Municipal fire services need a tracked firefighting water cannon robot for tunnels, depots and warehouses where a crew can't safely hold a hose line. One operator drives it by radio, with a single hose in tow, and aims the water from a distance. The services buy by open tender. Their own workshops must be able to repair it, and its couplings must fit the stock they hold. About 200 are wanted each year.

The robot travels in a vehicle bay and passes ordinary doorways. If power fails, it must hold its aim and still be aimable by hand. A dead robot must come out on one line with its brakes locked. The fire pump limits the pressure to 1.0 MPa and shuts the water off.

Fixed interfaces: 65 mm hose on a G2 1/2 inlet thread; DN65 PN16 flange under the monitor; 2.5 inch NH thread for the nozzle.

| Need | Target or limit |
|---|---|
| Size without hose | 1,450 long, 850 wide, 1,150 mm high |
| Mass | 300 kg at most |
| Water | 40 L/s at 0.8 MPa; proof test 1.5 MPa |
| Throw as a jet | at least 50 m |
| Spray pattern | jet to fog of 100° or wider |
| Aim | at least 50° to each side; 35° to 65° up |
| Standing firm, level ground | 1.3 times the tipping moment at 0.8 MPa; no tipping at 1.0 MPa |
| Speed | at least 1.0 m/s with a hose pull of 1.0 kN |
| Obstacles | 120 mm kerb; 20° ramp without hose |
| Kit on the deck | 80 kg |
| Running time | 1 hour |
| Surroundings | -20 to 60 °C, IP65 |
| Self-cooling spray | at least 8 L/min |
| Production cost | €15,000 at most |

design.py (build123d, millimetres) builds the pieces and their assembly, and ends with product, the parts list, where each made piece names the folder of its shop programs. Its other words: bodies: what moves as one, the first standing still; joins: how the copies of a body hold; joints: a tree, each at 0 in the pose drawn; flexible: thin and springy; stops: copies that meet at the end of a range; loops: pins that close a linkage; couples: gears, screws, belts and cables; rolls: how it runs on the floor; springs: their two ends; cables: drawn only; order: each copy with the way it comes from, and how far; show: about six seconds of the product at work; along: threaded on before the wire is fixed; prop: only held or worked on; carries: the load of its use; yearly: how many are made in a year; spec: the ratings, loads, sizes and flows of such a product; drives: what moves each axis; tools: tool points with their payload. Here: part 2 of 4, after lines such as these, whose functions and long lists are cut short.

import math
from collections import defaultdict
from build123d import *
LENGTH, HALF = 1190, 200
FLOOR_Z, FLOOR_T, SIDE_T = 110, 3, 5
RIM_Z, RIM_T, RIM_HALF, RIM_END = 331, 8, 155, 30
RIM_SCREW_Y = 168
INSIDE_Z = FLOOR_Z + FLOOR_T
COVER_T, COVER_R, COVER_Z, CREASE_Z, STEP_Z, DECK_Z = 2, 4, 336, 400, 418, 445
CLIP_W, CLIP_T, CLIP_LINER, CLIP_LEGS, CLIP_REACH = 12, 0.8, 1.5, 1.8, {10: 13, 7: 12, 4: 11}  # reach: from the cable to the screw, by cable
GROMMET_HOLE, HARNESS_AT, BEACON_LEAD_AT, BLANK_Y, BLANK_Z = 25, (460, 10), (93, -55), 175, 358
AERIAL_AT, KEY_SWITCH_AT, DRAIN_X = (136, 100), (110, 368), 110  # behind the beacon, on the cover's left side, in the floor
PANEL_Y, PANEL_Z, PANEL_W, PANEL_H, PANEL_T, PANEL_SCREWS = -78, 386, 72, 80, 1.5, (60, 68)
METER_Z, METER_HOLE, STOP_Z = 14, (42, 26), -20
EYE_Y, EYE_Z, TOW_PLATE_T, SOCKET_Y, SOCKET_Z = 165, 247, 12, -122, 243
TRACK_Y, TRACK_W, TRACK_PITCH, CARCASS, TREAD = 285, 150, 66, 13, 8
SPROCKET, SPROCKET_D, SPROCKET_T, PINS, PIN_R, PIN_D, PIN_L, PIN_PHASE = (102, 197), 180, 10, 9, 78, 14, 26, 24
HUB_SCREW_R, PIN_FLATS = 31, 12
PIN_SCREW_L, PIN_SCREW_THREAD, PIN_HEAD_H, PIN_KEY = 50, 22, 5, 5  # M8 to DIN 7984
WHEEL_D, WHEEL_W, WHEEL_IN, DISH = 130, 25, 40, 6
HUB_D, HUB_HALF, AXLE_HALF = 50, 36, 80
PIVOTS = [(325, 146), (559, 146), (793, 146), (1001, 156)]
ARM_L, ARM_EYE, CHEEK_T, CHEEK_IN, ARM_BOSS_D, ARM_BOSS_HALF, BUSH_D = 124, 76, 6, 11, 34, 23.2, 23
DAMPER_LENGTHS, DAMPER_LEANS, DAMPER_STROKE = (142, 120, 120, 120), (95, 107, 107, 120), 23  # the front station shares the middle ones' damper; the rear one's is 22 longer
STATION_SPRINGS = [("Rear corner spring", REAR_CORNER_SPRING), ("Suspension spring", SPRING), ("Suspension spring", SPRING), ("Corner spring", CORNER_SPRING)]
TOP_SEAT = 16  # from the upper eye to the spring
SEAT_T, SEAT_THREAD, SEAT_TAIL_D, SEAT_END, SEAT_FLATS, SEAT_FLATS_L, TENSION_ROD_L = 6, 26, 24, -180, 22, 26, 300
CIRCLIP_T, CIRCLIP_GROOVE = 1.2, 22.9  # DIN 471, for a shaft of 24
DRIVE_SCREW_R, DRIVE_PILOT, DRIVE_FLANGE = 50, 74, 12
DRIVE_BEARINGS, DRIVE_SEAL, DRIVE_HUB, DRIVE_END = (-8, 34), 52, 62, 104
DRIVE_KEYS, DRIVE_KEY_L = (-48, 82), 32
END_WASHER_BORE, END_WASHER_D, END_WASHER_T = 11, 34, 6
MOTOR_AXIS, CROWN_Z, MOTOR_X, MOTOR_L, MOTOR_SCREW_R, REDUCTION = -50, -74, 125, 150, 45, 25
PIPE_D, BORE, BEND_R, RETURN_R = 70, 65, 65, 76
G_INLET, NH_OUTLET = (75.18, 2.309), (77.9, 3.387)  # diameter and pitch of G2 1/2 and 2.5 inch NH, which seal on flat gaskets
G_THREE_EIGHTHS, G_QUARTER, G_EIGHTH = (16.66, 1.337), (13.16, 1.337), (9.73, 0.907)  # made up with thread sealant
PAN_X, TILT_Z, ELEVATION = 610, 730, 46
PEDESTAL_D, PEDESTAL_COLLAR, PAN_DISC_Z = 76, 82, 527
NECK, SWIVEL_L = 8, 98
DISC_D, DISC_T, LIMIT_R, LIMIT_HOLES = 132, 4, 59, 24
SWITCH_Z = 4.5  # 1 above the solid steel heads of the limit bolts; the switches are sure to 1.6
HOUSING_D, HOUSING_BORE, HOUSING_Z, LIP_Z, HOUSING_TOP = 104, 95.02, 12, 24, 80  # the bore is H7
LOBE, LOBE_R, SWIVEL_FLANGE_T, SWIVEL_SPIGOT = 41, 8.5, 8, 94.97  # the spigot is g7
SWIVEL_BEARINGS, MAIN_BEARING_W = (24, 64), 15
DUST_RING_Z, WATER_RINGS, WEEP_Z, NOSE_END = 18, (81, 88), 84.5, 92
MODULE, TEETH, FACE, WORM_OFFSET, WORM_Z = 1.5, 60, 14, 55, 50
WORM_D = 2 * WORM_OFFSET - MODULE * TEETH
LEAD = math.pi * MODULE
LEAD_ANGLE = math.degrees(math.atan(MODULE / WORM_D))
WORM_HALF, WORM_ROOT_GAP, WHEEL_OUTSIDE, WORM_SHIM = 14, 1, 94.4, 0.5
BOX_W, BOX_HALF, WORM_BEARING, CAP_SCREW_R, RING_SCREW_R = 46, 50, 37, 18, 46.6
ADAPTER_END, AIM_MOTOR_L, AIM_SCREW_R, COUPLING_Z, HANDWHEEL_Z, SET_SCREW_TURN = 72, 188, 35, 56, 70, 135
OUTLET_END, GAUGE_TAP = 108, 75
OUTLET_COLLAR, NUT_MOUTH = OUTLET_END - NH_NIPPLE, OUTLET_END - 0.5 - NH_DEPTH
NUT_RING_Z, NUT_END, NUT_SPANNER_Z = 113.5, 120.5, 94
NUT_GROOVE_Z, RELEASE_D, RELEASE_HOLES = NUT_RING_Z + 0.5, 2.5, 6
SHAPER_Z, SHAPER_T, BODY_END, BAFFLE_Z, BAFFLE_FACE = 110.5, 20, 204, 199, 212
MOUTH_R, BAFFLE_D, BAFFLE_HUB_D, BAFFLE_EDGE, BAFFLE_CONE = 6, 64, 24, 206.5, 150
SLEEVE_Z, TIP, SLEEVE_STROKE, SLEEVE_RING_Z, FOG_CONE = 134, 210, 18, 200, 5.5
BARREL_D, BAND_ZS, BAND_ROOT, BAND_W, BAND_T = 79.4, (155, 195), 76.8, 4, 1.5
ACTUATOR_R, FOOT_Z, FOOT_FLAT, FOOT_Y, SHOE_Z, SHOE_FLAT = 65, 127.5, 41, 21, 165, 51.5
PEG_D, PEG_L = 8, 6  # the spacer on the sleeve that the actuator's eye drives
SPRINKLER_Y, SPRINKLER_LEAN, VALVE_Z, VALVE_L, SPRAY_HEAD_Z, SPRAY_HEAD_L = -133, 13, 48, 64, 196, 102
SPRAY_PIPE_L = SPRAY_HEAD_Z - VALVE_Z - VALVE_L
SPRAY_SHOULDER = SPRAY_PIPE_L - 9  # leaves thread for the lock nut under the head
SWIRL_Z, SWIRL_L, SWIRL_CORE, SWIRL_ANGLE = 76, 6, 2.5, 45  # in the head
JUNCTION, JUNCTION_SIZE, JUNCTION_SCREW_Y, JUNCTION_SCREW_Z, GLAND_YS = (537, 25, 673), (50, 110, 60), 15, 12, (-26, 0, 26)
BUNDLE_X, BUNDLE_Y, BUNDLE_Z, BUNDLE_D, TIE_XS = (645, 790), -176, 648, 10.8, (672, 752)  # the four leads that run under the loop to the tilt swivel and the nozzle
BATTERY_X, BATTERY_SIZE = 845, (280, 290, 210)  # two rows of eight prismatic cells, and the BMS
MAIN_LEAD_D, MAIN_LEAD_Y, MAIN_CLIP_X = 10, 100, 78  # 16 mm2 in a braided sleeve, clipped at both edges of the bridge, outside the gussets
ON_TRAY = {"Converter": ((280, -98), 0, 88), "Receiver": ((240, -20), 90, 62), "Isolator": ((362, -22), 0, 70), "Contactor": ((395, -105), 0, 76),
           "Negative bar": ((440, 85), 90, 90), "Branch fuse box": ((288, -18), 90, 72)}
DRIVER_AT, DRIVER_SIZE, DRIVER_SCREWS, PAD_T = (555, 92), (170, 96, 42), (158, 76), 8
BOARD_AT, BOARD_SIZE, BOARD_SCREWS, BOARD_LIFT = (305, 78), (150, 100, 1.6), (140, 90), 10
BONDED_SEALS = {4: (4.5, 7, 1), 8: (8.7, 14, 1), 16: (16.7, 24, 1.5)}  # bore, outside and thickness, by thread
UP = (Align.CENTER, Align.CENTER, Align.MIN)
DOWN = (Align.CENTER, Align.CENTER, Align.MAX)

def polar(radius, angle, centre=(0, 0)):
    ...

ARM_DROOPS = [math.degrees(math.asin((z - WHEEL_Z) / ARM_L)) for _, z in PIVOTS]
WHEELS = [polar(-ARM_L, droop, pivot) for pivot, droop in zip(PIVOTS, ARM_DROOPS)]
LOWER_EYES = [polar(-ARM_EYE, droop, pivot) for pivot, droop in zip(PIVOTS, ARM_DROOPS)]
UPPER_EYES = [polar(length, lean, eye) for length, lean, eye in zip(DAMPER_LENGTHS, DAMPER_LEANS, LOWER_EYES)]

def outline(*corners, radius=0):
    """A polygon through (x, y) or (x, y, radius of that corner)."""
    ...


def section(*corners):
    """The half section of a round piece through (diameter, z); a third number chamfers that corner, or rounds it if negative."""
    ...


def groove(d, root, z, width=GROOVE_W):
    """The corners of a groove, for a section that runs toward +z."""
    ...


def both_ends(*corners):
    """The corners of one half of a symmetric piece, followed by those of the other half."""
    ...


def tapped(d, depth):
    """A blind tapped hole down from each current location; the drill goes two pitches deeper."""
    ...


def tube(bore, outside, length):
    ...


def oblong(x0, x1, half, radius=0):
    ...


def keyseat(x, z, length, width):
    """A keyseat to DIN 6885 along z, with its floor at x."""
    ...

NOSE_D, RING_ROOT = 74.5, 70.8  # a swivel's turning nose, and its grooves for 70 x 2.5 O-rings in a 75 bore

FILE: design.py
# ---------------------------------------------------------------- swivel
WORM_PLANE = Plane((-WORM_OFFSET, 0, WORM_Z), (1, 0, 0), (0, 1, 0))  # z points from the motor to the handwheel


def make_swivel_spindle():
    """The main bearing's seat is k5; it passes freely over the rest, which is h6. The water's thrust, 3.5 kN at 0.8 MPa, goes through the ring in its DIN 471 groove.
    The nose runs 0.25 clear of its bore, of which recoil, the bearings' play and the flange's spigot take 0.13: only the O-rings touch, squeezed 16 %, and 11 % on the slack side."""
    step, ring = LIP_Z + MAIN_BEARING_W, SWIVEL_BEARINGS[1] + 10
    with BuildPart() as spindle:
        revolve(section((BORE, -NECK), (PIPE_D, -NECK), (PIPE_D, -DISC_T), (76, -DISC_T, 0.5), (76, 0), (82, 0), *groove(82, 78.3, DUST_RING_Z), (82, LIP_Z, 1), (75.01, LIP_Z),
                        (75.01, step), (74.99, step), (74.99, ring), (72, ring), (72, ring + 2.65), (NOSE_D, ring + 2.65),
                        *[corner for z in WATER_RINGS for corner in groove(NOSE_D, RING_ROOT, z)], (NOSE_D, NOSE_END, 1), (BORE, NOSE_END)), Axis.Z)
        keyseat(35, WORM_Z, 20, 4)
    return spindle.part


def make_limit_disc():
    with BuildPart() as disc:
        Cylinder(DISC_D / 2, DISC_T, align=UP)
        Hole(38.15)
        with PolarLocations(LIMIT_R, LIMIT_HOLES, 180 / LIMIT_HOLES):
            Hole(2.75)
    return disc.part


def housing_outline(with_box):
    with BuildSketch() as shape:
        Circle(HOUSING_D / 2)
        for angle in (45, 135):
            SlotCenterToCenter(2 * LOBE * math.sqrt(2), 2 * LOBE_R, rotation=angle)
        fillet([v for v in shape.vertices() if abs(math.hypot(v.X, v.Y) - HOUSING_D / 2) < 0.01 and abs(v.Y) > 1], 8.2)
        if with_box:
            far = -WORM_OFFSET - BOX_W / 2
            add(outline((far, -BOX_HALF, 1), (0, -BOX_HALF), (0, BOX_HALF), (far, BOX_HALF, 1)))
            fillet([v for v in shape.vertices() if abs(abs(v.Y) - BOX_HALF) < 0.01 and -20 < v.X < 0], 9)
    return shape.sketch


WORM_SEAT = 27.99  # seat M7 of a 71902 bearing


def make_swivel_housing():
    with BuildPart() as housing:
        with Locations((0, 0, HOUSING_Z)):
            Cylinder(HOUSING_D / 2, WORM_Z - BOX_W / 2 - HOUSING_Z, align=UP)
        extrude(Plane.XY.offset(WORM_Z - BOX_W / 2) * housing_outline(True), BOX_W)
        extrude(Plane.XY.offset(WORM_Z + BOX_W / 2) * housing_outline(False), HOUSING_TOP - WORM_Z - BOX_W / 2)
        revolve(section((0, HOUSING_Z), (84.3, HOUSING_Z), (82.3, HOUSING_Z + 1), (82.3, LIP_Z), (HOUSING_BORE, LIP_Z), (HOUSING_BORE, HOUSING_TOP - 0.8), (96.6, HOUSING_TOP), (0, HOUSING_TOP)),
                Axis.Z, mode=Mode.SUBTRACT)
        with Locations(WORM_PLANE):
            Hole(WORM_SEAT / 2)
            with Locations(Pos(0, 0, BOX_HALF), Rot(180, 0, 0) * Pos(0, 0, BOX_HALF)), PolarLocations(CAP_SCREW_R, 4):
                tapped(4, 10)
        with Locations((0, 0, HOUSING_TOP)), GridLocations(2 * LOBE, 2 * LOBE, 2, 2):
            tapped(6, 14)
        with Locations(Pos(0, 0, HOUSING_Z) * Rot(180, 0, 0)), PolarLocations(RING_SCREW_R, 4, 45):
            tapped(4, 8)
        with Locations(Plane.YZ * Pos(26, WORM_Z, -WORM_OFFSET)):
            Cylinder(3, BOX_W, align=DOWN, mode=Mode.SUBTRACT)  # M6, for the grease nipple
    return housing.part


def make_swivel_flange():
    """Closes the housing, holds the upper bearing down and seals on the spindle's nose. What passes the first O-ring leaves by the weep hole ahead of the second."""
    spigot, top = SWIVEL_BEARINGS[1] + 10.2, HOUSING_TOP + SWIVEL_FLANGE_T
    with BuildPart() as flange:
        extrude(Plane.XY.offset(HOUSING_TOP) * oblong(-LOBE - LOBE_R, LOBE + LOBE_R, LOBE + LOBE_R, LOBE_R), SWIVEL_FLANGE_T)
        Hole(40)
        revolve(section((88, spigot), (SWIVEL_SPIGOT, spigot, 0.5), (SWIVEL_SPIGOT, top), (84, top), (84, SWIVEL_L - 2), (PIPE_D, SWIVEL_L - 2), (PIPE_D, SWIVEL_L), (BORE, SWIVEL_L),
                        (BORE, NOSE_END + 1), (75, NOSE_END + 1), (75, 78, 1), (88, 78)), Axis.Z)
        with Locations(Plane.XZ * Pos(0, WEEP_Z)):
            Cylinder(1.25, LOBE + LOBE_R, align=UP, mode=Mode.SUBTRACT)
        with GridLocations(2 * LOBE, 2 * LOBE, 2, 2):
            Hole(3.3)
    return flange.part


def make_switch_ring():
    """Shields the dust seal and carries the two limit switches."""
    with BuildPart() as ring:
        Cylinder(HOUSING_D / 2 + 1, 6, align=UP)
        extrude(oblong(40, LIMIT_R + 9, 17, 5), 6)
        Hole(41.3)
        with Locations(*[polar(LIMIT_R, side * 180 / LIMIT_HOLES) for side in (-1, 1)]):
            Hole(4)  # M8 x 1
        with Locations(Rot(180, 0, 0)), PolarLocations(RING_SCREW_R, 4, 45):
            CounterSinkHole(2.25, 4.5, counter_sink_angle=90)
    return ring.part


def throat(z):
    """How far the hob's circle has risen, z from the middle of the wheel."""
    hob = WORM_D / 2 + 1.25 * MODULE
    return hob - math.sqrt(hob ** 2 - z ** 2)


def make_worm_wheel():
    """A gear maker's stock wheel, supplied bored. It is throated: the teeth wrap the worm and bear along lines, with 300 MPa at the rated 45 N m and 440 MPa at the peak."""
    pitch = MODULE * TEETH / 2
    base, root, tip = pitch * math.cos(math.radians(20)), pitch - 1.25 * MODULE, pitch + MODULE

    def half(r, rise):
        """Half a tooth's angle at radius r, less the backlash."""
        roll = math.acos(base / r)
        return 90 / TEETH + math.degrees(math.tan(math.radians(20)) - math.radians(20) - math.tan(roll) + roll + (rise * math.tan(math.radians(20)) - 0.06) / pitch)

    def gap(z):
        turn = math.degrees((z - WORM_Z) * math.tan(math.radians(LEAD_ANGLE)) / pitch) + 180 / TEETH
        rise = throat(z - WORM_Z)
        one, other = ([(*polar(r + rise, turn + side * (180 / TEETH - half(r + rise, rise))), z) for r in (root, pitch, tip + 0.4)] for side in (-1, 1))
        return Face(Wire([Edge.make_three_point_arc(*one), Edge.make_line(one[2], other[2]), Edge.make_three_point_arc(*other[::-1]), Edge.make_line(other[0], one[0])]))

    low, high = LIP_Z + MAIN_BEARING_W, SWIVEL_BEARINGS[1]
    with BuildPart() as space:
        loft([gap(WORM_Z + k * (FACE + 1) / 6) for k in range(-3, 4)])
    with BuildPart() as wheel:
        revolve(section((75.04, low, 0.5), (83, low, 0.5), *groove(83, WHEEL_OUTSIDE, WORM_Z, FACE), (83, high, 0.5), (75.04, high, 0.5)), Axis.Z)
        with Locations((0, 0, WORM_Z)):
            Torus(WORM_OFFSET, WORM_OFFSET - tip, mode=Mode.SUBTRACT)
        with PolarLocations(0, TEETH):
            add(space.part, mode=Mode.SUBTRACT)
        Box(39.3, 4, SWIVEL_L, align=(Align.MIN, Align.CENTER, Align.MIN), mode=Mode.SUBTRACT)  # keyway to DIN 6885
    return wheel.part


def make_worm():
    """One start, right-handed; it locks itself."""
    tip, root = WORM_D + 2 * MODULE, WORM_D - 2.5 * MODULE
    start, mouth = -4 * LEAD, WORM_ROOT_GAP + (tip + 1 - root) * math.tan(math.radians(20))
    with BuildPart() as turn:
        sweep(section((root, start - WORM_ROOT_GAP / 2), (tip + 1, start - mouth / 2), (tip + 1, start + mouth / 2), (root, start + WORM_ROOT_GAP / 2)),
              Edge.make_helix(LEAD, LEAD, WORM_D / 2, (0, 0, start)), is_frenet=True)
    socket, end = -COUPLING_Z - 7, HANDWHEEL_Z + 20
    with BuildPart() as worm:
        revolve(section((0, socket + 18), (8.05, socket + 18), (8.05, socket), (15, socket, 0.5),
                        *both_ends((15, -WORM_BEARING), (16.9, -WORM_BEARING), (16.9, -WORM_HALF - 9), (16, -WORM_HALF - 9), (16, -WORM_HALF), (tip, -WORM_HALF)),
                        (15, HANDWHEEL_Z, 0.8), (11.96, HANDWHEEL_Z), (11.96, end, 0.5), (0, end)), Axis.Z)
        for k in range(8):
            with Locations((0, 0, k * LEAD)):
                add(turn.part, mode=Mode.SUBTRACT)
        with Locations((0, 0, socket)):
            Box(5.4, 3, 15, align=(Align.MIN, Align.CENTER, Align.MIN), mode=Mode.SUBTRACT)  # keyway to DIN 6885, for the motor's key
        with Locations(Pos(0, 0, socket + 15) * Rot(0, 90, 0)):
            Cylinder(2, 10, align=UP, mode=Mode.SUBTRACT)  # its run-out
        with Locations(Rot(0, 0, SET_SCREW_TURN) * Pos(10, 0, HANDWHEEL_Z + 5)):
            Box(10, 20, 7, mode=Mode.SUBTRACT)  # flat for the handwheel's set screw
    return worm.part


def make_worm_cap():
    with BuildPart() as cap:
        revolve(section((22, WORM_BEARING + 7 + WORM_SHIM), (27.95, WORM_BEARING + 7 + WORM_SHIM, 0.5), (27.95, BOX_HALF), (45, BOX_HALF, 0.3), (45, BOX_HALF + 10, 0.5), (26, BOX_HALF + 10, 0.5),
                        (26, BOX_HALF + 2.5), (22, BOX_HALF + 2.5)), Axis.Z)
        with Locations((0, 0, BOX_HALF)), PolarLocations(CAP_SCREW_R, 4):
            Hole(2.25)
    return cap.part


def make_motor_adapter():
    with BuildPart() as adapter:
        revolve(section((22, WORM_BEARING + 7), (27.95, WORM_BEARING + 7, 0.5), (27.95, BOX_HALF), (46, BOX_HALF, 0.3), (46, ADAPTER_END - 10), (80, ADAPTER_END - 10, 1),
                        (80, ADAPTER_END, 0.5), (22, ADAPTER_END, 0.5)), Axis.Z)
        with Locations((0, 0, ADAPTER_END)):
            with PolarLocations(CAP_SCREW_R, 4):
                CounterBoreHole(2.25, 4, 5)
            with PolarLocations(AIM_SCREW_R, 4, 45):
                Hole(2)  # M4
    return adapter.part


def make_handwheel():
    with BuildPart() as wheel:
        revolve(section((12, 0, 0.5), (26, 0, 0.5), (26, 10), (62, 14, -3), (62, 24, -3), (12, 24, 0.5)), Axis.Z)
        with PolarLocations(21, 5):
            Hole(6)
        with Locations(Pos(0, 0, 5) * Rot(0, 90, 0)):
            Cylinder(2, 20, align=UP, mode=Mode.SUBTRACT)  # M4
    return wheel.part


AIM_GLAND = Plane((28, 0, 112), (0, 1, 0), (1, 0, -1.4))


def make_aiming_motor():
    """Sealed gear motor, from its flange along z."""
    with BuildPart() as motor:
        revolve(section((0, 0), (70, 0), (70, AIM_MOTOR_L, -3), (0, AIM_MOTOR_L)), Axis.Z)
        Box(61, 61, AIM_MOTOR_L, rotation=(0, 0, 45), align=UP, mode=Mode.INTERSECT)
        Cylinder(40, 5, align=UP)
        Cylinder(10.97, 2, align=DOWN)
        with Locations(AIM_GLAND):
            Cylinder(11, 40)
            Cylinder(7, 32, align=UP)
        with Locations(Plane.YZ * Pos(0, AIM_MOTOR_L - 28, 30)):
            Cylinder(9, 10, align=UP)  # brush cap
        with PolarLocations(AIM_SCREW_R, 4, 45):
            Hole(2.25)
        Cylinder(4.05, 40, mode=Mode.SUBTRACT)
        with Locations((0, 0, 17)):
            Cylinder(6.05, 6, mode=Mode.SUBTRACT)
    return motor.part


def make_aiming_motor_shaft():
    with BuildPart() as shaft:
        revolve(section((0, -25), (8, -25, 0.5), (8, 14.1), (12, 14.1), (12, 19.9), (0, 19.9)), Axis.Z)
        keyseat(2.2, COUPLING_Z - ADAPTER_END, 12, 3)
    return shaft.part


def make_proximity_switch():
    with BuildPart() as switch:
        revolve(section((0, 0), (8, 0), (8, 28), (6, 28), (5, 34), (0, 34)), Axis.Z)
        with BuildSketch(Plane.XY.offset(HOUSING_Z - SWITCH_Z)):
            RegularPolygon(5.5, 6, major_radius=False, rotation=30)
        extrude(amount=3)
    return switch.part


def make_grease_nipple():
    with BuildPart() as nipple:
        revolve(section((0, -5.5), (6, -5.5), (6, 3), (4.5, 5), (6.5, 8), (4.5, 11), (0, 11)), Axis.Z)
        extrude(hexagon(7), 3)
    return nipple.part


# ---------------------------------------------------------------- loop, sprinkler, junction box
TILT_DISC_Y = -BEND_R - NECK
LOOP_Y = TILT_DISC_Y - SWIVEL_L
BRACKET_Z = PAN_DISC_Z + HOUSING_TOP + SWIVEL_FLANGE_T


def make_neck_pipe():
    return tube(BORE, PIPE_D, TILT_Z - BEND_R - PAN_DISC_Z - SWIVEL_L)


def make_loop_pipe():
    with BuildPart() as pipe:
        add(tube(BORE, PIPE_D, -LOOP_Y - BEND_R))
        with Locations(Pos(0, 0, -SPRINKLER_Y - BEND_R) * Rot(0, 90, 0)):
            Cylinder(8, PIPE_D, align=UP, mode=Mode.SUBTRACT)
    return pipe.part


def pipe_end(thread, z, way, length=11):
    """The corners of a male pipe thread with its relief, from a shoulder at z to the bore."""
    d, relief = thread[0], round(thread[0] - 1.75, 1)
    return (relief, z), (relief, z + 2.5 * way), (d, z + 2.5 * way), (d, z + length * way, 1), (7, z + length * way)


def make_sprinkler_boss():
    with BuildPart() as boss:
        revolve(section((7, 31.5), (15.8, 31.5, 0.3), (15.8, PIPE_D / 2), (21, PIPE_D / 2), (21, VALVE_Z, 0.5), *pipe_end(G_THREE_EIGHTHS, VALVE_Z, 1)), Axis.Z)
    return boss.part


def make_sprinkler_pipe():
    with BuildPart() as pipe:
        revolve(section(*pipe_end(G_THREE_EIGHTHS, 0, -1)[::-1], (19, 0), (19, 10, 1), (14, 10, -1), (14, SPRAY_SHOULDER),
                        *pipe_end(G_QUARTER, SPRAY_SHOULDER, 1, SPRAY_PIPE_L + 11 - SPRAY_SHOULDER)), Axis.Z)
    return pipe.part


def make_sprinkler_head():
    """Throws 10 L/min over the robot in a cone of 80 degrees, against radiant heat. Thread G1/4."""
    d, core, chamber, seat = G_QUARTER[0], 11.8, 10.5, SWIRL_Z + SWIRL_L
    with BuildPart() as head:
        revolve(section((d, 0), (22, 0, 1.5), *groove(22, 20.5, 18, 2), (22, SPRAY_HEAD_L, 1), (12, SPRAY_HEAD_L), (4, SPRAY_HEAD_L - 4), (4, SPRAY_HEAD_L - 7),
                        (chamber, SPRAY_HEAD_L - 9), (chamber, seat), (core, seat), (core, 14), (d, 14)), Axis.Z)
    return head.part


def make_swirl_insert():
    """Two slanted slots spin the water ahead of the orifice; the flow holds it on its seat"""
    with BuildPart() as insert:
        Cylinder(11.75 / 2, SWIRL_L, align=UP)
        with Locations((0, 0, SWIRL_L / 2)), PolarLocations(SWIRL_CORE + 3, 2):
            Box(6, 3, 20, rotation=(SWIRL_ANGLE, 0, 0), mode=Mode.SUBTRACT)
    return insert.part


COIL_Z = 22


def make_sprinkler_valve():
    d = G_THREE_EIGHTHS[0]
    with BuildPart() as valve:
        Cylinder(10.5, VALVE_L, align=UP)
        for z, high in ((0, 9), (36, 9), (VALVE_L - 10, 10)):
            extrude(Plane.XY.offset(z) * hexagon(22), high)
        with Locations(Plane.YZ * Pos(0, COIL_Z, 13)):
            Cylinder(17, 35, align=DOWN)
        revolve(section((0, 0), (d, 0), (d, 13), (7, 13), (7, VALVE_L - 13), (d, VALVE_L - 13), (d, VALVE_L), (0, VALVE_L)), Axis.Z, mode=Mode.SUBTRACT)
    return valve.part


def make_valve_coil():
    with BuildPart() as part:
        revolve(section((0, 0), (44, 0, -2), (44, 52, -3), (8, 52), (8, 66, 1), (0, 66)), Axis.Z)
        extrude(Plane.XY.offset(52) * hexagon(14), 6)
        with Locations(Plane.YZ * Pos(0, 42, -16)):
            Cylinder(6, 12, align=DOWN)
    return part.part


def make_junction_bracket():
    high = JUNCTION[2] - BRACKET_Z
    with BuildPart() as bracket:
        extrude(outline((-26, 0), (26, 0), (26, high + 20, 5), (-26, high + 20, 5)), 4)
        with Locations((0, high + JUNCTION_SCREW_Z)), GridLocations(2 * JUNCTION_SCREW_Y, 0, 2, 1):
            Hole(2)  # M4
    return bracket.part


LID_T, LID_SCREWS = 6, (JUNCTION_SIZE[1] - 10, JUNCTION_SIZE[2] - 10)


def make_junction_box():
    """About its middle; open toward -x, with a terminal strip on its floor."""
    deep, long, high = JUNCTION_SIZE
    mouth = Plane.YZ.offset(LID_T - deep / 2)
    with BuildPart() as box:
        extrude(mouth * oblong(-long / 2, long / 2, high / 2, 4), deep - LID_T)
        with BuildSketch(mouth):
            Rectangle(long - 8, high - 8)
            with GridLocations(*LID_SCREWS, 2, 2):
                Circle(4.5, mode=Mode.SUBTRACT)
        extrude(amount=deep - LID_T - 4, mode=Mode.SUBTRACT)
        with Locations((deep / 2 - 10, 0, 0)):
            Box(12, 70, 14)
        with Locations(*[(0, y) for y in GLAND_YS]):
            Hole(6)
        with Locations(Plane.XZ * Pos(0, 0, long / 2)):
            Cylinder(10, 10, mode=Mode.SUBTRACT)
        with Locations(Plane.YZ * Pos(-JUNCTION[1], JUNCTION_SCREW_Z)), GridLocations(2 * JUNCTION_SCREW_Y, 0, 2, 1):
            Hole(2.25)
        with Locations(mouth), GridLocations(*LID_SCREWS, 2, 2):
            Cylinder(1.5, 16, align=UP, mode=Mode.SUBTRACT)
    return box.part


def make_junction_lid():
    with BuildPart() as lid:
        extrude(oblong(-JUNCTION_SIZE[1] / 2, JUNCTION_SIZE[1] / 2, JUNCTION_SIZE[2] / 2, 4), LID_T)
        fillet(lid.edges().group_by(Axis.Z)[-1], 1)
        with Locations((0, 0, LID_T)), GridLocations(*LID_SCREWS, 2, 2):
            CounterBoreHole(1.7, 3, 3)
    return lid.part


# ---------------------------------------------------------------- nozzle: z along the jet, +x its underside
def make_outlet_stub():
    """Male thread 2.5 inch NH to NFPA 1963."""
    d = NH_OUTLET[0]
    with BuildPart() as stub:
        revolve(section((BORE, BEND_R), (PIPE_D, BEND_R), (PIPE_D, BEND_R + 2.5), (86, BEND_R + 2.5, 0.5), (86, OUTLET_COLLAR, 0.5), (73, OUTLET_COLLAR), (73, OUTLET_COLLAR + 6),
                        (d, OUTLET_COLLAR + 6), (d, OUTLET_END, 2), (BORE, OUTLET_END)), Axis.Z)
        with Locations(Plane.YZ * Pos(0, GAUGE_TAP)):
            Cylinder(G_EIGHTH[0] / 2, 50, align=DOWN, mode=Mode.SUBTRACT)  # G1/8, for the gauge
    return stub.part


def make_nozzle_nut():
    """Swivel coupling, female 2.5 inch NH to NFPA 1963. It turns on the body, and by the ring in its groove draws it onto the gasket with the actuator held underneath.
    The cone in its mouth closes the ring as it is pushed on; pins in the small holes close it again to take the nut off."""
    d, step = NH_OUTLET[0], SHAPER_Z - 0.5
    with BuildPart() as nut:
        revolve(section((d, NUT_MOUTH), (96, NUT_MOUTH, 2), (96, NUT_END, 1), (90, NUT_END), (85, NUT_END - 4), *groove(85, 88.5, NUT_GROOVE_Z, 3)[::-1], (85, step), (79, step),
                        (79, SHAPER_Z - 7), (d, SHAPER_Z - 7)), Axis.Z)
        with Locations((0, 0, NUT_GROOVE_Z)), PolarLocations(43, RELEASE_HOLES), Locations(Plane.YZ):
            Cylinder(RELEASE_D / 2, 6, align=UP, mode=Mode.SUBTRACT)
        with Locations((0, 0, NUT_SPANNER_Z)), PolarLocations(44, 4, 45), Locations(Plane.YZ):
            Cylinder(2.5, 5, align=UP, mode=Mode.SUBTRACT)  # for a pin spanner
    return nut.part


def make_nozzle_body():
    """The groove in its tail takes the whole of the nut's ring, with 0.5 to spare, while the nut passes over it. Its mouth is rounded, so that the water fills the ring gap.
    The sleeve rides on two PTFE bands, 0.3 clear of the barrel; the greased O-ring, squeezed 12 %, wipes its bore ahead of them."""
    seat, collar = SHAPER_Z + SHAPER_T, NUT_END + 0.5
    with BuildPart() as body:
        revolve(section((70, SHAPER_Z), (84.8, SHAPER_Z, 0.5), *groove(84.8, 77, NUT_RING_Z + 1.1, 2.2), (84.8, collar), (96, collar), (96, SLEEVE_Z, 1), (BARREL_D, SLEEVE_Z),
                        *[corner for z in BAND_ZS for corner in groove(BARREL_D, BAND_ROOT, z, BAND_W + 0.2)], *groove(BARREL_D, 75.6, SLEEVE_RING_Z),
                        (BARREL_D, BODY_END, 0.6), (77, BODY_END), (BORE, BODY_END - 3.5, -MOUTH_R), (BORE, seat), (70, seat)), Axis.Z)
        with Locations(Plane.YZ * Pos(0, FOOT_Z, FOOT_FLAT)):
            Box(70, 14, 10, align=UP, mode=Mode.SUBTRACT)
            with GridLocations(2 * FOOT_Y, 0, 2, 1):
                tapped(4, 8.5)
    return body.part


def make_guide_band():
    """Cut on the slant, and sprung into its groove."""
    with BuildPart() as band:
        add(tube(BAND_ROOT, BAND_ROOT + 2 * BAND_T, BAND_W))
        with Locations((0, BAND_ROOT / 2, BAND_W / 2)):
            Box(2, 10, 4 * BAND_W, rotation=(0, 45, 0), mode=Mode.SUBTRACT)
    return band.part


def make_thread_gasket():
    return tube(BORE, 78, 3)


def make_stream_shaper():
    """Three vanes that straighten the flow and carry the stem."""
    with BuildPart() as shaper:
        with BuildSketch() as shape:
            Circle(34.85)
            Circle(30, mode=Mode.SUBTRACT)
            Circle(10)
            with PolarLocations(20, 3):
                Rectangle(24, 5)
            fillet([v for v in shape.vertices() if math.hypot(v.X, v.Y) < 31], 6)
        extrude(amount=SHAPER_T)
        Hole(4.1)
    return shaper.part


def make_baffle_stem():
    low = SHAPER_Z + SHAPER_T
    with BuildPart() as stem:
        revolve(section((0, low), (15.95, low, 0.5), (15.95, BAFFLE_Z, 0.5), (0, BAFFLE_Z)), Axis.Z)
        with Locations(Pos(0, 0, BAFFLE_Z), Pos(0, 0, low) * Rot(180, 0, 0)):
            tapped(8, 17)
    return stem.part


def make_baffle():
    """Its cone is flatter than the fog, as the water keeps some of its forward speed."""
    cone_foot = BAFFLE_EDGE - (BAFFLE_D - BAFFLE_HUB_D) / 2 / math.tan(math.radians(BAFFLE_CONE / 2))
    with BuildPart() as baffle:
        revolve(section((8.4, BAFFLE_Z), (16, BAFFLE_Z), (16, BAFFLE_Z - 4, 0.5), (BAFFLE_HUB_D, BAFFLE_Z - 4, 0.5), (BAFFLE_HUB_D, cone_foot, -4), (BAFFLE_D, BAFFLE_EDGE),
                        (BAFFLE_D, BAFFLE_FACE, 0.5), (14, BAFFLE_FACE), (14, BAFFLE_FACE - 8), (8.4, BAFFLE_FACE - 8)), Axis.Z)
    return baffle.part


def make_pattern_sleeve():
    """Back, as drawn, it leaves the water free, as a fog of 120 degrees; forward, its bore gathers it to a jet.
    It is driven 54 off its axis, on bands 40 apart: it would cock at a friction of 0.37, and they have 0.1."""
    with BuildPart() as sleeve:
        revolve(section((80, SLEEVE_Z, 1), (94, SLEEVE_Z, 1), *groove(94, 91, 146, 3), (94, SHOE_Z - 7), (104, SHOE_Z - 7, 1), *groove(104, 98, 183.5, 23), (108, 197), (108, TIP - 9),
                        (101.9, TIP - 9), (101.9, TIP, 0.5), (99, TIP), (80, TIP - FOG_CONE)), Axis.Z)
        with Locations(Plane.YZ * Pos(0, SHOE_Z, SHOE_FLAT)):
            Box(50, 16, 10, align=UP, mode=Mode.SUBTRACT)
            tapped(5, 7.5)
    return sleeve.part


def make_nozzle_rim():
    with BuildPart() as rim:
        revolve(section((102, 0, 0.5), (116, 0, -3), (116, 10, -3), (102, 10, 0.5)), Axis.Z)
    return rim.part


def make_pattern_actuator():
    with BuildPart() as case:
        revolve(section((0, 66), (9, 66), (9, 76), (32, 76, -3), (32, SHOE_Z - 10, -3), (10.1, SHOE_Z - 10), (10.1, 120), (0, 120)), Axis.Z)
        with Locations(Plane.YZ * Pos(0, FOOT_Z, FOOT_FLAT - ACTUATOR_R)):
            Box(2 * FOOT_Y + 10, 12, 5, align=UP)
            Box(20, 12, 14, align=UP)
            with GridLocations(2 * FOOT_Y, 0, 2, 1):
                Hole(2.25)
    return case.part


def make_pattern_actuator_rod():
    """Its eye floats on the sleeve's peg, and so pushes along the jet only."""
    with BuildPart() as rod:
        with Locations((0, 0, 120)):
            Cylinder(5, SHOE_Z - 126, align=UP)
        with Locations(Plane.YZ * Pos(0, SHOE_Z, SHOE_FLAT - ACTUATOR_R + 0.3)):
            Box(16, 16, PEG_L - 0.6, align=UP)
            with Locations((0, -7.5)):
                Box(16, 4, 20, align=UP)
            Cylinder(PEG_D / 2 + 0.05, PEG_L, align=UP, mode=Mode.SUBTRACT)
    return rod.part


GAUGE_BACK = 34


def make_pressure_gauge():
    """With its angled stem: the thread points down z, the case lies along -x and looks up."""
    with BuildPart() as gauge:
        with Locations((-GAUGE_BACK, 0, 3)):
            Cylinder(25, 20, align=UP)
        with Locations((-GAUGE_BACK, 0, 27)):
            Cylinder(27, 6, align=DOWN)
            Cylinder(22, 3, align=DOWN, mode=Mode.SUBTRACT)
        with Locations((-GAUGE_BACK, 0, 24)):
            Cylinder(23, 1, align=UP, mode=Mode.SUBTRACT)
        Cylinder(G_EIGHTH[0] / 2, 8, align=DOWN)
        extrude(hexagon(14), 18)
        with Locations(Plane.YZ * Pos(0, 11)):
            Cylinder(5, 14, align=DOWN)
    return gauge.part


def make_gauge_dial():
    with BuildPart() as dial:
        Cylinder(23, 1, align=UP)
        with Locations((0, 0, 1)):
            with PolarLocations(19, 9, -135, 270, endpoint=True):
                Box(5, 0.8, 0.6, mode=Mode.SUBTRACT)
            Cylinder(2.5, 1, align=UP)
        extrude(Plane.XY.offset(1) * outline((-5, -1.2), (16, -0.3), (16, 0.3), (-5, 1.2)), 0.6)
    return dial.part


# ---------------------------------------------------------------- electrics
def make_controller_board():
    with BuildPart() as board:
        Box(*BOARD_SIZE, align=UP)
        with GridLocations(*BOARD_SCREWS, 2, 2):
            Hole(1.6)
    return board.part


BATTERY_POSTS = [(-90, -MAIN_LEAD_Y), (-90, MAIN_LEAD_Y), (-120, 128)]  # plus, minus, the BMS's switch input
POST_H, POST_THREAD, FUSE_STUD, FUSE_CAP = 10, 12, 28, 24


def make_battery():
    long, wide, high = BATTERY_SIZE
    with BuildPart() as battery:
        extrude(oblong(-long / 2, long / 2, wide / 2, 8), high)
        with Locations((0, 0, high)):
            with Locations(*BATTERY_POSTS):
                Cylinder(9, POST_H, align=UP)
            with Locations((*BATTERY_POSTS[0], POST_H)):
                Cylinder(4, POST_THREAD, align=DOWN, mode=Mode.SUBTRACT)  # M8
            with GridLocations(0, wide - 60, 1, 2):
                Box(100, 26, 22, align=DOWN, mode=Mode.SUBTRACT)  # grips
                Box(100, 8, 6, align=DOWN)
    return battery.part


def make_fuse_holder():
    """Its bar is screwed on the battery's plus post, so that no cable lies ahead of the fuse. Fuse and cable lug sit on an insulated stud, under a cap."""
    with BuildPart() as holder:
        extrude(oblong(-FUSE_STUD, 10, 10, 4), 3)
        Hole(4.25)
        extrude(Plane.XY.offset(-6) * oblong(-FUSE_STUD - FUSE_CAP / 2, FUSE_CAP / 2 - FUSE_STUD, FUSE_CAP / 2, 4), 28)
        with Locations((-FUSE_STUD, 0)):
            Cylinder(9, 36, align=UP)
    return holder.part


DRIVER_POSTS = {"plus": (-54, -28), "minus": (-54, 28), "can": (-54, 0), "motor": (30, 0), "feedback": (-20, 0)}


def make_motor_driver():
    long, wide, high = DRIVER_SIZE
    with BuildPart() as driver:
        extrude(oblong(-long / 2, long / 2, wide / 2, 4), 5)
        extrude(oblong(13 - long / 2, long / 2 - 13, wide / 2, 4), high)
        with GridLocations(*DRIVER_SCREWS, 2, 2):
            Hole(2.75)
        with Locations((0, 0, high)):
            with Locations(*DRIVER_POSTS.values()):
                Cylinder(8, POST_H, align=UP)
            with Locations((59, 0)), GridLocations(0, 10, 1, 8):
                Box(26, 5, 20, mode=Mode.SUBTRACT)
    return driver.part


# length, width, height and corner radius of the case, and the terminals on its top
TRAY_UNITS = {"Converter": ((74, 74, 32, 4), {"in": (22, -18), "out": (-22, 18), "meter": (-22, -18)}),
              "Receiver": ((48, 32, 18, 3), {"out": (14, 0), "aerial": (-14, 0)}),
              "Isolator": ((56, 56, 36, 8), {"in": (18, 18), "out": (18, -18), "converter": (-18, -18), "charger": (-18, 18)}),
              "Contactor": ((62, 62, 58, 30), {"in": (-16, 12), "right": (18, -10), "left": (16, 12), "coil": (-14, -16)}),
              "Negative bar": ((76, 24, 16, 4), {"battery": (-9, 0), "right": (-28, 0), "left": (28, 0), "branches": (9, 0)}),
              "Branch fuse box": ((60, 40, 22, 4), {"converter in": (-20, -10), "converter": (-20, 10), "charger in": (20, -10), "charger": (20, 10), "minus": (0, 0)})}


def make_tray_unit(name):
    (long, wide, high, corner), posts = TRAY_UNITS[name]
    apart = ON_TRAY[name][2]
    with BuildPart() as unit:
        extrude(oblong(-apart / 2 - 6, apart / 2 + 6, 9, 4), 5)
        extrude(oblong(-long / 2, long / 2, wide / 2, corner), high)
        with GridLocations(apart, 0, 2, 1):
            Hole(2.25)
        with Locations((0, 0, high)):
            with Locations(*posts.values()):
                Cylinder(5.5, POST_H, align=UP)
            if name == "Isolator":
                Cylinder(12, 10, align=UP)
                Box(30, 8, 26, align=UP)  # key
    return unit.part


def make_aerial():
    with BuildPart() as aerial:
        revolve(section((0, -12), (12, -12, 0.5), (12, 0), (30, 0), (30, 10, -3), (16, 16), (12, 130, -5), (0, 130)), Axis.Z)
    return aerial.part


def make_key_switch():
    with BuildPart() as switch:
        revolve(section((0, -30), (15, -30), (15, -14), (19, -14), (19, 0), (0, 0)), Axis.Z)
        Box(16, 20, 60, mode=Mode.INTERSECT)
        revolve(section((0, 0), (24, 0), (24, 4, 1.5), (0, 4)), Axis.Z)
        extrude(Plane.YZ * outline((-4, 4), (4, 4), (4, 8), (10, 12, 3), (10, 26, 5), (-10, 26, 5), (-10, 12, 3), (-4, 8)), 1.5, both=True)  # key
    return switch.part


def make_pressure_transmitter():
    with BuildPart() as transmitter:
        revolve(section((0, -12), (G_QUARTER[0], -12, 1), (G_QUARTER[0], 0), (20, 0), (20, 42, 2), (12, 42), (12, 56), (0, 56)), Axis.Z)
        extrude(hexagon(22), 9)
    return transmitter.part


def make_drain_vent():
    with BuildPart() as vent:
        revolve(section((0, -8), (12, -8, 0.5), (12, 0), (19, 0), (19, 4, 2), (0, 4)), Axis.Z)
    return vent.part


def make_beacon_magnet():
    with BuildPart() as foot:
        revolve(section((0, 0), (70, 0, -1), (70, 15), (0, 15)), Axis.Z)
    return foot.part


def make_beacon_base():
    with BuildPart() as base:
        revolve(section((0, 15), (96, 15, -6), (96, 72), (30, 72), (30, 140, -6), (0, 140)), Axis.Z)
    return base.part


def make_beacon_lens():
    with BuildPart() as lens:
        revolve(section((88, 72), (100, 72, -1), (100, 84, -1), (95, 88), (91, 177, -32), (0, 177), (0, 174), (85, 174, -29)), Axis.Z)
        with Locations((0, 0, 88)), PolarLocations(45.5, 24):
            Cone(2.8, 1.4, 56, align=UP)  # flutes
    return lens.part


def make_battery_meter():
    with BuildPart() as meter:
        extrude(oblong(-24, 24, 15.5, 2), 3)
        Box(METER_HOLE[0] - 0.3, METER_HOLE[1] - 0.3, 20, align=DOWN)
        back = -PANEL_T - COVER_T
        extrude(Plane.XZ * outline((-21.6, back), (21.6, back), (20, back - 8), (-20, back - 8)), 4, both=True)  # catches
        with Locations((0, 0, 3)):
            Box(36, 20, 1.6, mode=Mode.SUBTRACT)
    return meter.part

def make_stop_button_body():
    with BuildPart() as body:
        revolve(section((0, -30), (14, -30), (14, -10), (16, -10), (16, 0), (22, 0), (22, 8, -1.2), (0, 8)), Axis.Z)
    return body.part


def make_stop_button_head():
    with BuildPart() as head:
        revolve(section((0, 8), (14, 8), (14, 12), (26, 12, -1.5), *groove(26, 24.6, 17.5, 1.5), (26, 25, -4), (0, 25)), Axis.Z)
    return head.part


def make_charging_socket():
    with BuildPart() as socket:
        revolve(section((0, -22), (17, -22), (17, -12), (21, -12), (21, 0), (30, 0), (30, 3), (25, 3), (25, 6), (29, 6), (29, 20, -2), (0, 20)), Axis.Z)
        with Locations((0, 0, 6)), PolarLocations(15, 10):
            Cylinder(1.6, 15, align=UP, mode=Mode.SUBTRACT)
    return socket.part


def make_grommet(bore):
    """For a 25 mm hole in 2 mm sheet; with no bore, a blind one."""
    with BuildPart() as grommet:
        revolve(section((bore, -COVER_T - 2), (27, -COVER_T - 2), (29, -COVER_T), (GROMMET_HOLE, -COVER_T), (GROMMET_HOLE, 0), (35, 0), (33, 3, -1), (20, 3), (18, 1.5), (bore, 1.5)), Axis.Z)
    return grommet.part


def make_harness_grommet():
    with BuildPart() as grommet:
        add(make_grommet(10))
        revolve(section((10, 1), (17, 1), (12, 14), (10, 14)), Axis.Z)  # spout
    return grommet.part


def make_clip_band(d):
    """P-clip for a cable along y; the screw is at +x."""
    loop, bend = d / 2 + CLIP_LINER + CLIP_T / 2, 1.5 + CLIP_T / 2
    middle, upper, end = loop + CLIP_T / 2, CLIP_LEGS - CLIP_T / 2, CLIP_REACH[d] + CLIP_W / 2
    fall = math.degrees(math.asin((middle - upper - bend) / (loop + bend)))
    knee = polar(loop + bend, fall)[0]
    with BuildPart() as band:
        with BuildLine(Plane.XZ) as path:
            Line((end, CLIP_T / 2), (0, CLIP_T / 2))
            CenterArc((0, middle), loop, -90, -270 - fall)
            CenterArc((knee, upper + bend), bend, 180 - fall, 90 + fall)
            Line((knee, upper), (end, upper))
        with BuildSketch(Plane((end, 0, CLIP_T / 2), (0, 1, 0), (-1, 0, 0))):
            Rectangle(CLIP_W, CLIP_T)
        sweep(path=path.line)
        with Locations((CLIP_REACH[d], 0)):
            Cylinder(2.65, 10, mode=Mode.SUBTRACT)
        fillet(band.edges().filter_by(Axis.Z).group_by(Axis.X)[-1], 0.4 * CLIP_W)
    return band.part


def make_clip_liner(d, run, arc):
    with BuildPart() as liner:
        with BuildSketch(Plane.YZ) as channel:
            with Locations((0, (CLIP_T + CLIP_LINER - 0.8) / 2)):
                Rectangle(CLIP_W + 2.4, CLIP_T + CLIP_LINER + 0.8)
            with Locations((0, CLIP_T / 2)):
                Rectangle(CLIP_W + 0.1, CLIP_T + 0.1, mode=Mode.SUBTRACT)
            with Locations((0, -0.5)):
                Rectangle(CLIP_W - 4, 1.2, mode=Mode.SUBTRACT)
        extrude(amount=run)
        revolve(channel.sketch, Axis((0, 0, d / 2 + CLIP_LINER + CLIP_T), (0, 1, 0)), arc)
        split(bisect_by=Plane.XY)
    return liner.part


def make_cable_tie():
    """Closed round a bundle along z, with its head at +x."""
    with BuildPart() as tie:
        Cylinder(BUNDLE_D / 2 + 1.2, 3.6)
        with Locations((BUNDLE_D / 2 + 2.4, 0)):
            Box(4.6, 6.4, 6.2)
        Hole(BUNDLE_D / 2)
    return tie.part


def make_gland(d, flats, high, bore):
    with BuildPart() as gland:
        revolve(section((0, -8), (d, -8), (d, 5.5), (1.1 * flats, 5.5), (1.1 * flats, high - 5), (0.95 * d, high), (0, high)), Axis.Z)
        extrude(hexagon(flats), 3.5)
        Hole(bore / 2)
    return gland.part


# ---------------------------------------------------------------- standard parts
CAP_HEADS = {3: (5.5, 2.5), 4: (7, 3), 5: (8.5, 4), 6: (10, 5), 8: (13, 6)}  # head and key
HEXAGONS = {5: (8, 4.7, 3.5), 8: (13, 6.8, 5.3), 10: (16, 8.4, 6.4), 16: (24, 14.8, 10)}  # across flats, height of a nut, height of a head


def hexagon(flats):
    with BuildSketch() as shape:
        RegularPolygon(flats / 2, 6, major_radius=False)
    return shape.sketch


def hexagon_head(flats, high):
    with BuildPart() as head:
        extrude(hexagon(flats), high)
        revolve(section((0, 0), (0.98 * flats, 0), (1.2 * flats, 0.07 * flats), (1.2 * flats, high - 0.07 * flats), (0.98 * flats, high), (0, high)), Axis.Z, mode=Mode.INTERSECT)
    return head.part


def socket_screw(d, length, head, key):
    """head: the corners of its section, from under the head to the rim of its top."""
    top = head[-1][1]
    with BuildPart() as screw:
        revolve(section((0, -length), (d, -length, min(0.12 * d, 0.6)), *head, (0, top)), Axis.Z)
        extrude(Plane.XY.offset(top) * hexagon(key), -0.6 * key, mode=Mode.SUBTRACT)
    return screw.part


def make_cap_screw(d, length):
    head, key = CAP_HEADS[d]
    return socket_screw(d, length, [(d, 0), (head, 0), (head, d, 0.08 * d)], key)


def make_pin_screw():
    """Its low head passes between the discs of the lifted rear road wheel."""
    head = CAP_HEADS[8][0]
    return socket_screw(8, PIN_SCREW_L, [(8, 0), (head, 0), (head, PIN_HEAD_H, 0.6)], PIN_KEY)


def make_button_screw(d, length):
    return socket_screw(d, length, [(d, 0), (1.9 * d, 0), (1.9 * d, 0.08 * d), (1.6 * d, 0.32 * d), (0.85 * d, 0.55 * d)], 0.6 * d)


def make_pivot_screw():
    return socket_screw(10, 80, [(10, 0), (22, 0), (22, 2, -0.6), (17, 2), (14, 4.2), (8.5, 5.5)], 6)


def make_countersunk_screw():
    return socket_screw(4, 12, [(4, -2.48), (8.96, 0)], 2.5)


def make_set_screw(d, length):
    return socket_screw(d, length, [(d, 0)], d / 2)


def make_shoulder_screw():
    return socket_screw(8, 48, [(8, -35), (9.97, -35), (9.97, 0), (16, 0), (16, 7, 0.6)], 5)


def make_hexagon_bolt(d, length):
    with BuildPart() as bolt:
        add(hexagon_head(HEXAGONS[d][0], HEXAGONS[d][2]))
        revolve(section((0, -length), (d, -length, 0.6), (d, 0), (0, 0)), Axis.Z)
    return bolt.part


def make_nut(d, insert=0):
    flats, high, _ = HEXAGONS[d]
    with BuildPart() as nut:
        add(hexagon_head(flats, high))
        if insert:
            with Locations((0, 0, high)):
                Cone(0.47 * flats, 0.4 * flats, insert, align=UP)
        Hole(d / 2)
    return nut.part


def make_plain_nut(d, flats, high):
    with BuildPart() as nut:
        extrude(hexagon(flats), high)
        Hole(d / 2)
    return nut.part


def make_wheel_nut():
    with BuildPart() as nut:
        add(hexagon_head(18, 12))
        revolve(section((0, 0), (26, 0), (26, 1.8), (17, 4), (0, 4)), Axis.Z)
        Hole(6)
    return nut.part


def make_clinch_nut():
    with BuildPart() as nut:
        revolve(section((4, -0.9), (5.4, -0.9), (5.4, 0), (7.9, 0), (7.9, 2), (4, 2)), Axis.Z)
    return nut.part


def make_tow_eye():
    with BuildPart() as eye:
        revolve(section((0, -20.5), (12, -20.5, 1), (12, 0), (30, 0), (30, 4.4), (4, 10), (0, 10)), Axis.Z)
        with Locations(Location((0, 0, 27.1), (90, 0, 0))):
            Torus(21, 6)
    return eye.part


def make_tension_rod():
    with BuildPart() as rod:
        revolve(section((0, -TENSION_ROD_L), (16, -TENSION_ROD_L, 0.6), (16, 0), (0, 0)), Axis.Z)
    return rod.part


def make_circlip():
    """Its lugs point to +y."""
    inner = CIRCLIP_GROOVE / 2
    with BuildPart() as ring:
        with BuildSketch():
            with Locations((0, -0.6)):
                Circle(inner + 2.4)
            with Locations((0, inner)):
                Rectangle(12, 10)
            Circle(inner + 4.4, mode=Mode.INTERSECT)
            Circle(inner, mode=Mode.SUBTRACT)
            with Locations((0, inner + 1.8)):
                Rectangle(4, 10, mode=Mode.SUBTRACT)
                with GridLocations(8, 0, 2, 1):
                    Circle(1, mode=Mode.SUBTRACT)
        extrude(amount=CIRCLIP_T)
    return ring.part


def make_inner_ring(bore, outside, width):
    return tube(bore, bore + 0.32 * (outside - bore), width)


def make_outer_ring(bore, outside, width):
    """With the balls and the seals, which lie a little below its faces."""
    inside, land = bore + 0.32 * (outside - bore) + 0.1, outside - 0.3 * (outside - bore)
    with BuildPart() as ring:
        revolve(section((inside, 0.3), (land, 0.3), (land, 0), (outside, 0), (outside, width), (land, width), (land, width - 0.3), (inside, width - 0.3)), Axis.Z)
    return ring.part


def make_shaft_seal(d, outside):
    with BuildPart() as seal:
        revolve(section((d, 0.3), (d + 3, 0), (outside, 0, 0.5), (outside, 7, 0.5), (outside - 3, 7), (outside - 3, 2), (d + 5, 2), (d + 5, 6.5), (d + 3, 6.5), (d, 5.2), (d, 4.8),
                        (d + 2.6, 2), (d, 0.8)), Axis.Z)
    return seal.part


def make_retaining_ring(bore, outside, t):
    with BuildPart() as ring:
        revolve(section((bore, 0), (outside, 0), (outside, t), (bore, t)), Axis.Z, 340)
    return ring.part


def make_bonded_seal(d):
    return tube(*BONDED_SEALS[d])


def make_o_ring(bore):
    with BuildPart() as ring:
        Torus(bore / 2 + 1.25, 1.25)
    return ring.part


def make_key(width, high, length, edge):
    with BuildPart() as key:
        with BuildSketch():
            SlotOverall(length, width)
        extrude(amount=high)
        chamfer(key.faces().filter_by(Axis.Z).edges(), edge)
    return key.part


# ---------------------------------------------------------------- where each copy goes, what it moves with, and in which order
PLACES, BODIES = defaultdict(list), defaultdict(list, frame=[])
JOINS, JOINTS, STOPS, LOOPS, COUPLES, SPRINGS, DRIVES = [], [], [], [], [], [], []
X, Y, Z = Vector(1, 0, 0), Vector(0, 1, 0), Vector(0, 0, 1)
FLIP = Rot(180, 0, 0)
SIDES = {"right": -1, "left": 1}


def fit(piece, place, body="frame", **joins):
    """Adds a copy and gives its name; weld=other, press=other and so on join it to other copies."""
    PLACES[piece].append(place)
    copy = f"{piece}-{len(PLACES[piece])}"
    BODIES[body].append(copy)
    JOINS.extend([copy, other, kind] for kind, others in joins.items() for other in ([others] if isinstance(others, str) else others))
    return copy


def put(copies, way=None, travel=60, **how):
    return {"put": [copies] if isinstance(copies, str) else list(copies), **({} if way is None else {"from": list(way), "travel": travel}), **how}


def group(name, steps, way=None, travel=60, **how):
    return [{"group": name, "steps": steps}, put("@" + name, way, travel, **how)]


def hinge(name, on, at, axis, **more):
    JOINTS.append({"name": name, "type": "hinge", "on": on, "moves": name, "at": list(at), "axis": list(axis), **more})


def frame_at(origin, x_way, z_way):
    return Plane(origin, x_way, z_way).location


def point(place, *at):
    return (place * Pos(*at)).position


def way_of(place, way=Z):
    return point(place, way) - place.position


def across(at, y, side=-1):
    """On the axis across the robot through at = (x, z), with z toward that side."""
    return frame_at((at[0], y, at[1]), X, side * Y)


def circle_of(place, radius, count, start=0):
    return [place * Pos(*polar(radius, start + 360 * k / count)) for k in range(count)]


def corners_of(place, long, wide):
    return [place * Pos(i * long / 2, j * wide / 2) for i in (-1, 1) for j in (-1, 1)]


def screws(piece, places, body="frame", travel=40):
    return put([fit(piece, place, body) for place in places], way_of(places[0]), travel)


def bearing(name, place, housing, housing_body, shaft, shaft_body):
    """housing, shaft: the copies that its rings are pressed into and onto; () for a ring that slides."""
    return [fit(name + " outer ring", place, housing_body, press=housing), fit(name + " inner ring", place, shaft_body, press=shaft)]


def sealed(d, places, body="frame", travel=40):
    """The step that lays a bonded seal at each place, and the places of the heads that bear on them."""
    return screws(f"Bonded seal M{d}", places, body, travel), [place * Pos(0, 0, BONDED_SEALS[d][2]) for place in places]


def rim_screws(xs, grip, length):
    return screws(f"Cap screw M8x{length} with thread lock", [Pos(x, side * RIM_SCREW_Y, RIM_Z + grip) for x in xs for side in (-1, 1)])


def on_rear(y, z, x=0):
    return frame_at((x, y, z), -Y, -X)


def driver_place(side):
    return Pos(DRIVER_AT[0], side * DRIVER_AT[1], INSIDE_Z + PAD_T)


def build_hull():
    floor = fit("Hull floor", Pos())
    steps, walls = [put(floor)], []
    steps.append(put([fit("Battery frame", Pos(BATTERY_X, 0, INSIDE_Z), weld=floor), *[fit("Driver pad", driver_place(side) * Pos(0, 0, -PAD_T), weld=floor) for side in (-1, 1)]], Z, 250))
    for side in SIDES.values():
        walls.append(fit("Hull side", across((0, 0), side * (HALF - SIDE_T / 2) + SIDE_T / 2), weld=floor))
        steps += [put(walls[-1], side * Y), put([fit("Hull boss", across(at, side * HALF, side), weld=walls[-1]) for at in PIVOTS + UPPER_EYES], side * Y)]
    plates = [fit("Tow plate", frame_at((FLOOR_T, side * EYE_Y, EYE_Z), side * Y, X), weld=wall) for side, wall in zip(SIDES.values(), walls)]
    steps += [put(plates, Z, 160), put(fit("Hull rim", Pos(0, 0, RIM_Z - RIM_T), weld=[floor, *walls, *plates]), Z)]
    eyes = [on_rear(side * EYE_Y, EYE_Z) * Rot(0, 0, 90) for side in (-1, 1)]  # their collars seat flat on the wall, in sealant
    socket, drain = on_rear(SOCKET_Y, SOCKET_Z), Pos(DRAIN_X, 0, FLOOR_Z)
    return [*group("hull", steps), screws("Tow eye", eyes), screws("Charging socket", [socket]), screws("Charging socket nut", [socket * FLIP * Pos(0, 0, FLOOR_T)]),
            screws("Drain vent", [drain * FLIP]), screws("Drain vent nut", [drain * Pos(0, 0, FLOOR_T)])]


def motor_place(side):
    return frame_at((SPROCKET[0] + MOTOR_X, side * (HALF + MOTOR_AXIS), SPROCKET[1]), Y, X)


def build_drive(name, side):
    turning, spinning, out = f"{name} sprocket", f"{name} rotor", side * Y
    wall, motor = across(SPROCKET, side * HALF, side), motor_place(side)
    keyed, middle = wall * Rot(0, 0, -side * PIN_PHASE), TRACK_Y - HALF
    reducer = [fit("Reducer case", wall), fit("Reducer output", keyed, turning), fit("Reducer input", motor, spinning)]
    unit = [fit("Drive motor stator", motor), fit("Drive motor rotor", motor, spinning, clamp=reducer[2]), fit("Drive brake", motor * Pos(0, 0, MOTOR_L)),
            fit("Drive encoder", motor * Pos(0, 0, MOTOR_L + 34))]
    drive = [put(reducer), put(unit, X), screws("Cap screw M6x20", circle_of(motor * Pos(0, 0, 10), MOTOR_SCREW_R, 4, 45))]

    shaft, housing = fit("Output shaft", keyed, turning), fit("Output housing", wall)
    inner, outer = (bearing("Output bearing", wall * Pos(0, 0, z), (), "frame", shaft, turning) for z in DRIVE_BEARINGS)
    JOINS.extend([rings[0], housing, "glue"] for rings in (inner, outer))
    cartridge = [put(shaft), put(inner, -out, 100), put(outer, out, 100), put(housing, out, 130), put(fit("Output seal", wall * Pos(0, 0, DRIVE_SEAL + 7) * FLIP, press=housing), out, 70),
                 put([fit("Drive key", keyed * frame_at((11, 0, z), Z, X), turning) for z in DRIVE_KEYS], way_of(keyed, X), 20), put(fit("Face O-ring", wall * Pos(0, 0, 0.95)), -out, 90)]

    pins = circle_of(keyed * Pos(0, 0, middle), PIN_R, PINS)
    sprocket = [put(fit("Sprocket hub", keyed, turning)), put(disc := fit("Sprocket disc", keyed * Pos(0, 0, middle - SPROCKET_T / 2), turning), -out),
                screws("Sprocket screw", circle_of(keyed * Pos(0, 0, DRIVE_END - 7), HUB_SCREW_R, 6), turning),
                screws("Outer drive pin", [pin * Pos(0, 0, SPROCKET_T / 2) for pin in pins], turning),
                screws("Cap screw M8x50", [pin * Pos(0, 0, SPROCKET_T / 2 + PIN_L) for pin in pins], turning, 60),
                screws("Inner drive pin", [pin * FLIP * Pos(0, 0, SPROCKET_T / 2) for pin in pins], turning)]

    hinge(turning, "frame", point(wall, 0, 0, middle), Y)
    hinge(spinning, "frame", motor.position, X)
    COUPLES.append({"follows": spinning, "drive": turning, "ratio": side * REDUCTION, "between": [reducer[2], reducer[1]], "unit": True})
    # 3.2 N m x 25 x 0.94; 3,000 rpm / 25 on nine pitches of 66 mm is 1.2 m/s
    DRIVES.append({"joint": turning, "by": unit[:2], "rated": 75, "peak": 190, "speed": 720, "brake": True})
    seals, heads = sealed(8, circle_of(wall * Pos(0, 0, DRIVE_FLANGE), DRIVE_SCREW_R, 6))
    track = fit("Track", across((0, 0), side * TRACK_Y))
    track_frame, outer_discs = build_track_frame(name, side, disc, track)
    # The track is laid round its sprocket, and both slide on with the idler drawn back by its adjuster; the outer discs follow.
    # Through the side plate's window the adjuster is then turned until its shoulder meets the anchor, eased by one and a half turns, and locked with the nut behind it.
    return [*group(f"{name} drive", drive, path=[list(-45 * out), [0, 0, 300]]), *group(f"{name} output", cartridge, out, 120), seals, screws("Cap screw M8x30", heads), *track_frame,
            *group(f"{name} track", [*sprocket, put(track, in_place="threaded")], out, 180), screws("Large washer", [keyed * Pos(0, 0, DRIVE_END)], turning),
            screws("Sprocket bolt with thread lock", [keyed * Pos(0, 0, DRIVE_END + END_WASHER_T)], turning), *outer_discs]


def build_axle(name, place, hub, carrier, disc, phase):
    """The steps that put a live axle into its hub, those that put its disc on toward -y and toward +y, and the first disc."""
    axle, into_hub, onto_axle, discs = fit("Axle", place, name), [], {}, []
    into_hub.append(put(axle, way_of(place), 130))
    for side, end in ((-1, place * Rot(0, 0, phase)), (1, place * Rot(0, 0, phase) * FLIP)):
        into_hub.append(put(bearing("Wheel bearing", end * Pos(0, 0, HUB_HALF - 12), hub, carrier, axle, name), way_of(end), 70))
        discs.append(fit(disc, end * Pos(0, 0, WHEEL_IN), name))
        onto_axle[side] = [put(discs[-1], way_of(end)), screws("Wheel nut", [end * Pos(0, 0, WHEEL_IN + WHEEL_W)], name)]
    hinge(name, carrier, place.position, Y)
    return into_hub, onto_axle, discs[0]


def build_station(name, k, y):
    """One road wheel with its swing arm and coil-over damper."""
    arm, swing, stroke = f"{name} arm {k + 1}", f"{name} damper {k + 1}", f"{name} stroke {k + 1}"
    length, lean = DAMPER_LENGTHS[k], DAMPER_LEANS[k]
    pivot = across(PIVOTS[k], y) * Rot(0, 0, ARM_DROOPS[k])
    axis = Vector(math.cos(math.radians(lean)), 0, math.sin(math.radians(lean)))
    eye = frame_at((LOWER_EYES[k][0], y, LOWER_EYES[k][1]), Y.cross(axis), axis)
    spring_name, spring_sizes = STATION_SPRINGS[k]
    seat = length - TOP_SEAT - spring_sizes["fitted_length"]

    cheeks = [fit("Arm cheek", pivot * Pos(0, 0, z), arm) for z in (-CHEEK_IN - CHEEK_T, CHEEK_IN)]
    boss, hub = fit("Arm boss", pivot, arm, weld=cheeks), fit("Wheel hub", pivot * Pos(-ARM_L, 0), arm, weld=cheeks)
    into_hub, onto_axle, disc = build_axle(f"{name} wheel {k + 1}", across(WHEELS[k], y), hub, arm, "Road wheel", (16, 52, 14, 36)[k])
    rear = "Rear damper" if k == 0 else "Damper"
    body, rod = fit(rear + " body", eye, stroke), fit(rear + " rod", eye * Pos(0, 0, length), swing)
    spring = fit(spring_name, eye * Pos(0, 0, seat))
    damper = [put([body, rod]), put(spring, -axis, 150), put(fit("Damper collar", eye * Pos(0, 0, seat), stroke), -axis, 80)]
    bolt = pivot * Pos(-ARM_EYE, 0)
    steps = [put(cheeks[0]), put([boss, hub], -Y), put(cheeks[1], -Y),
             *[put(fit("Pivot bush", end * Pos(0, 0, ARM_BOSS_HALF), arm, press=boss), way_of(end)) for end in (pivot, pivot * FLIP)], *into_hub,
             *group(swing, damper, axis), screws("Damper screw", [bolt * Pos(0, 0, 17.5)], arm, 60), screws("Lock nut M8", [bolt * FLIP * Pos(0, 0, 17.5)], arm)]

    reach = math.dist(PIVOTS[k], UPPER_EYES[k])
    opening = [math.degrees(math.acos((reach ** 2 + ARM_EYE ** 2 - span ** 2) / (2 * reach * ARM_EYE))) for span in (length, length - DAMPER_STROKE)]
    hinge(arm, "frame", pivot.position, Y, range=[0, round(opening[0] - opening[1] - 0.01, 2)])
    hinge(swing, "frame", point(eye, 0, 0, length), Y)
    hinge(stroke, swing, eye.position, axis, type="slide", range=[0, DAMPER_STROKE])
    LOOPS.append({"between": [stroke, arm], "at": list(eye.position), "axis": list(Y)})
    STOPS.extend({"joint": arm, "at": at, "between": [body, rod]} for at in JOINTS[-3]["range"])
    SPRINGS.append({"copy": spring, "from": [stroke, list(point(eye, 0, 0, seat))], "to": [swing, list(point(eye, 0, 0, length - TOP_SEAT))]})
    return group(arm, steps, -Y, 150), onto_axle, disc
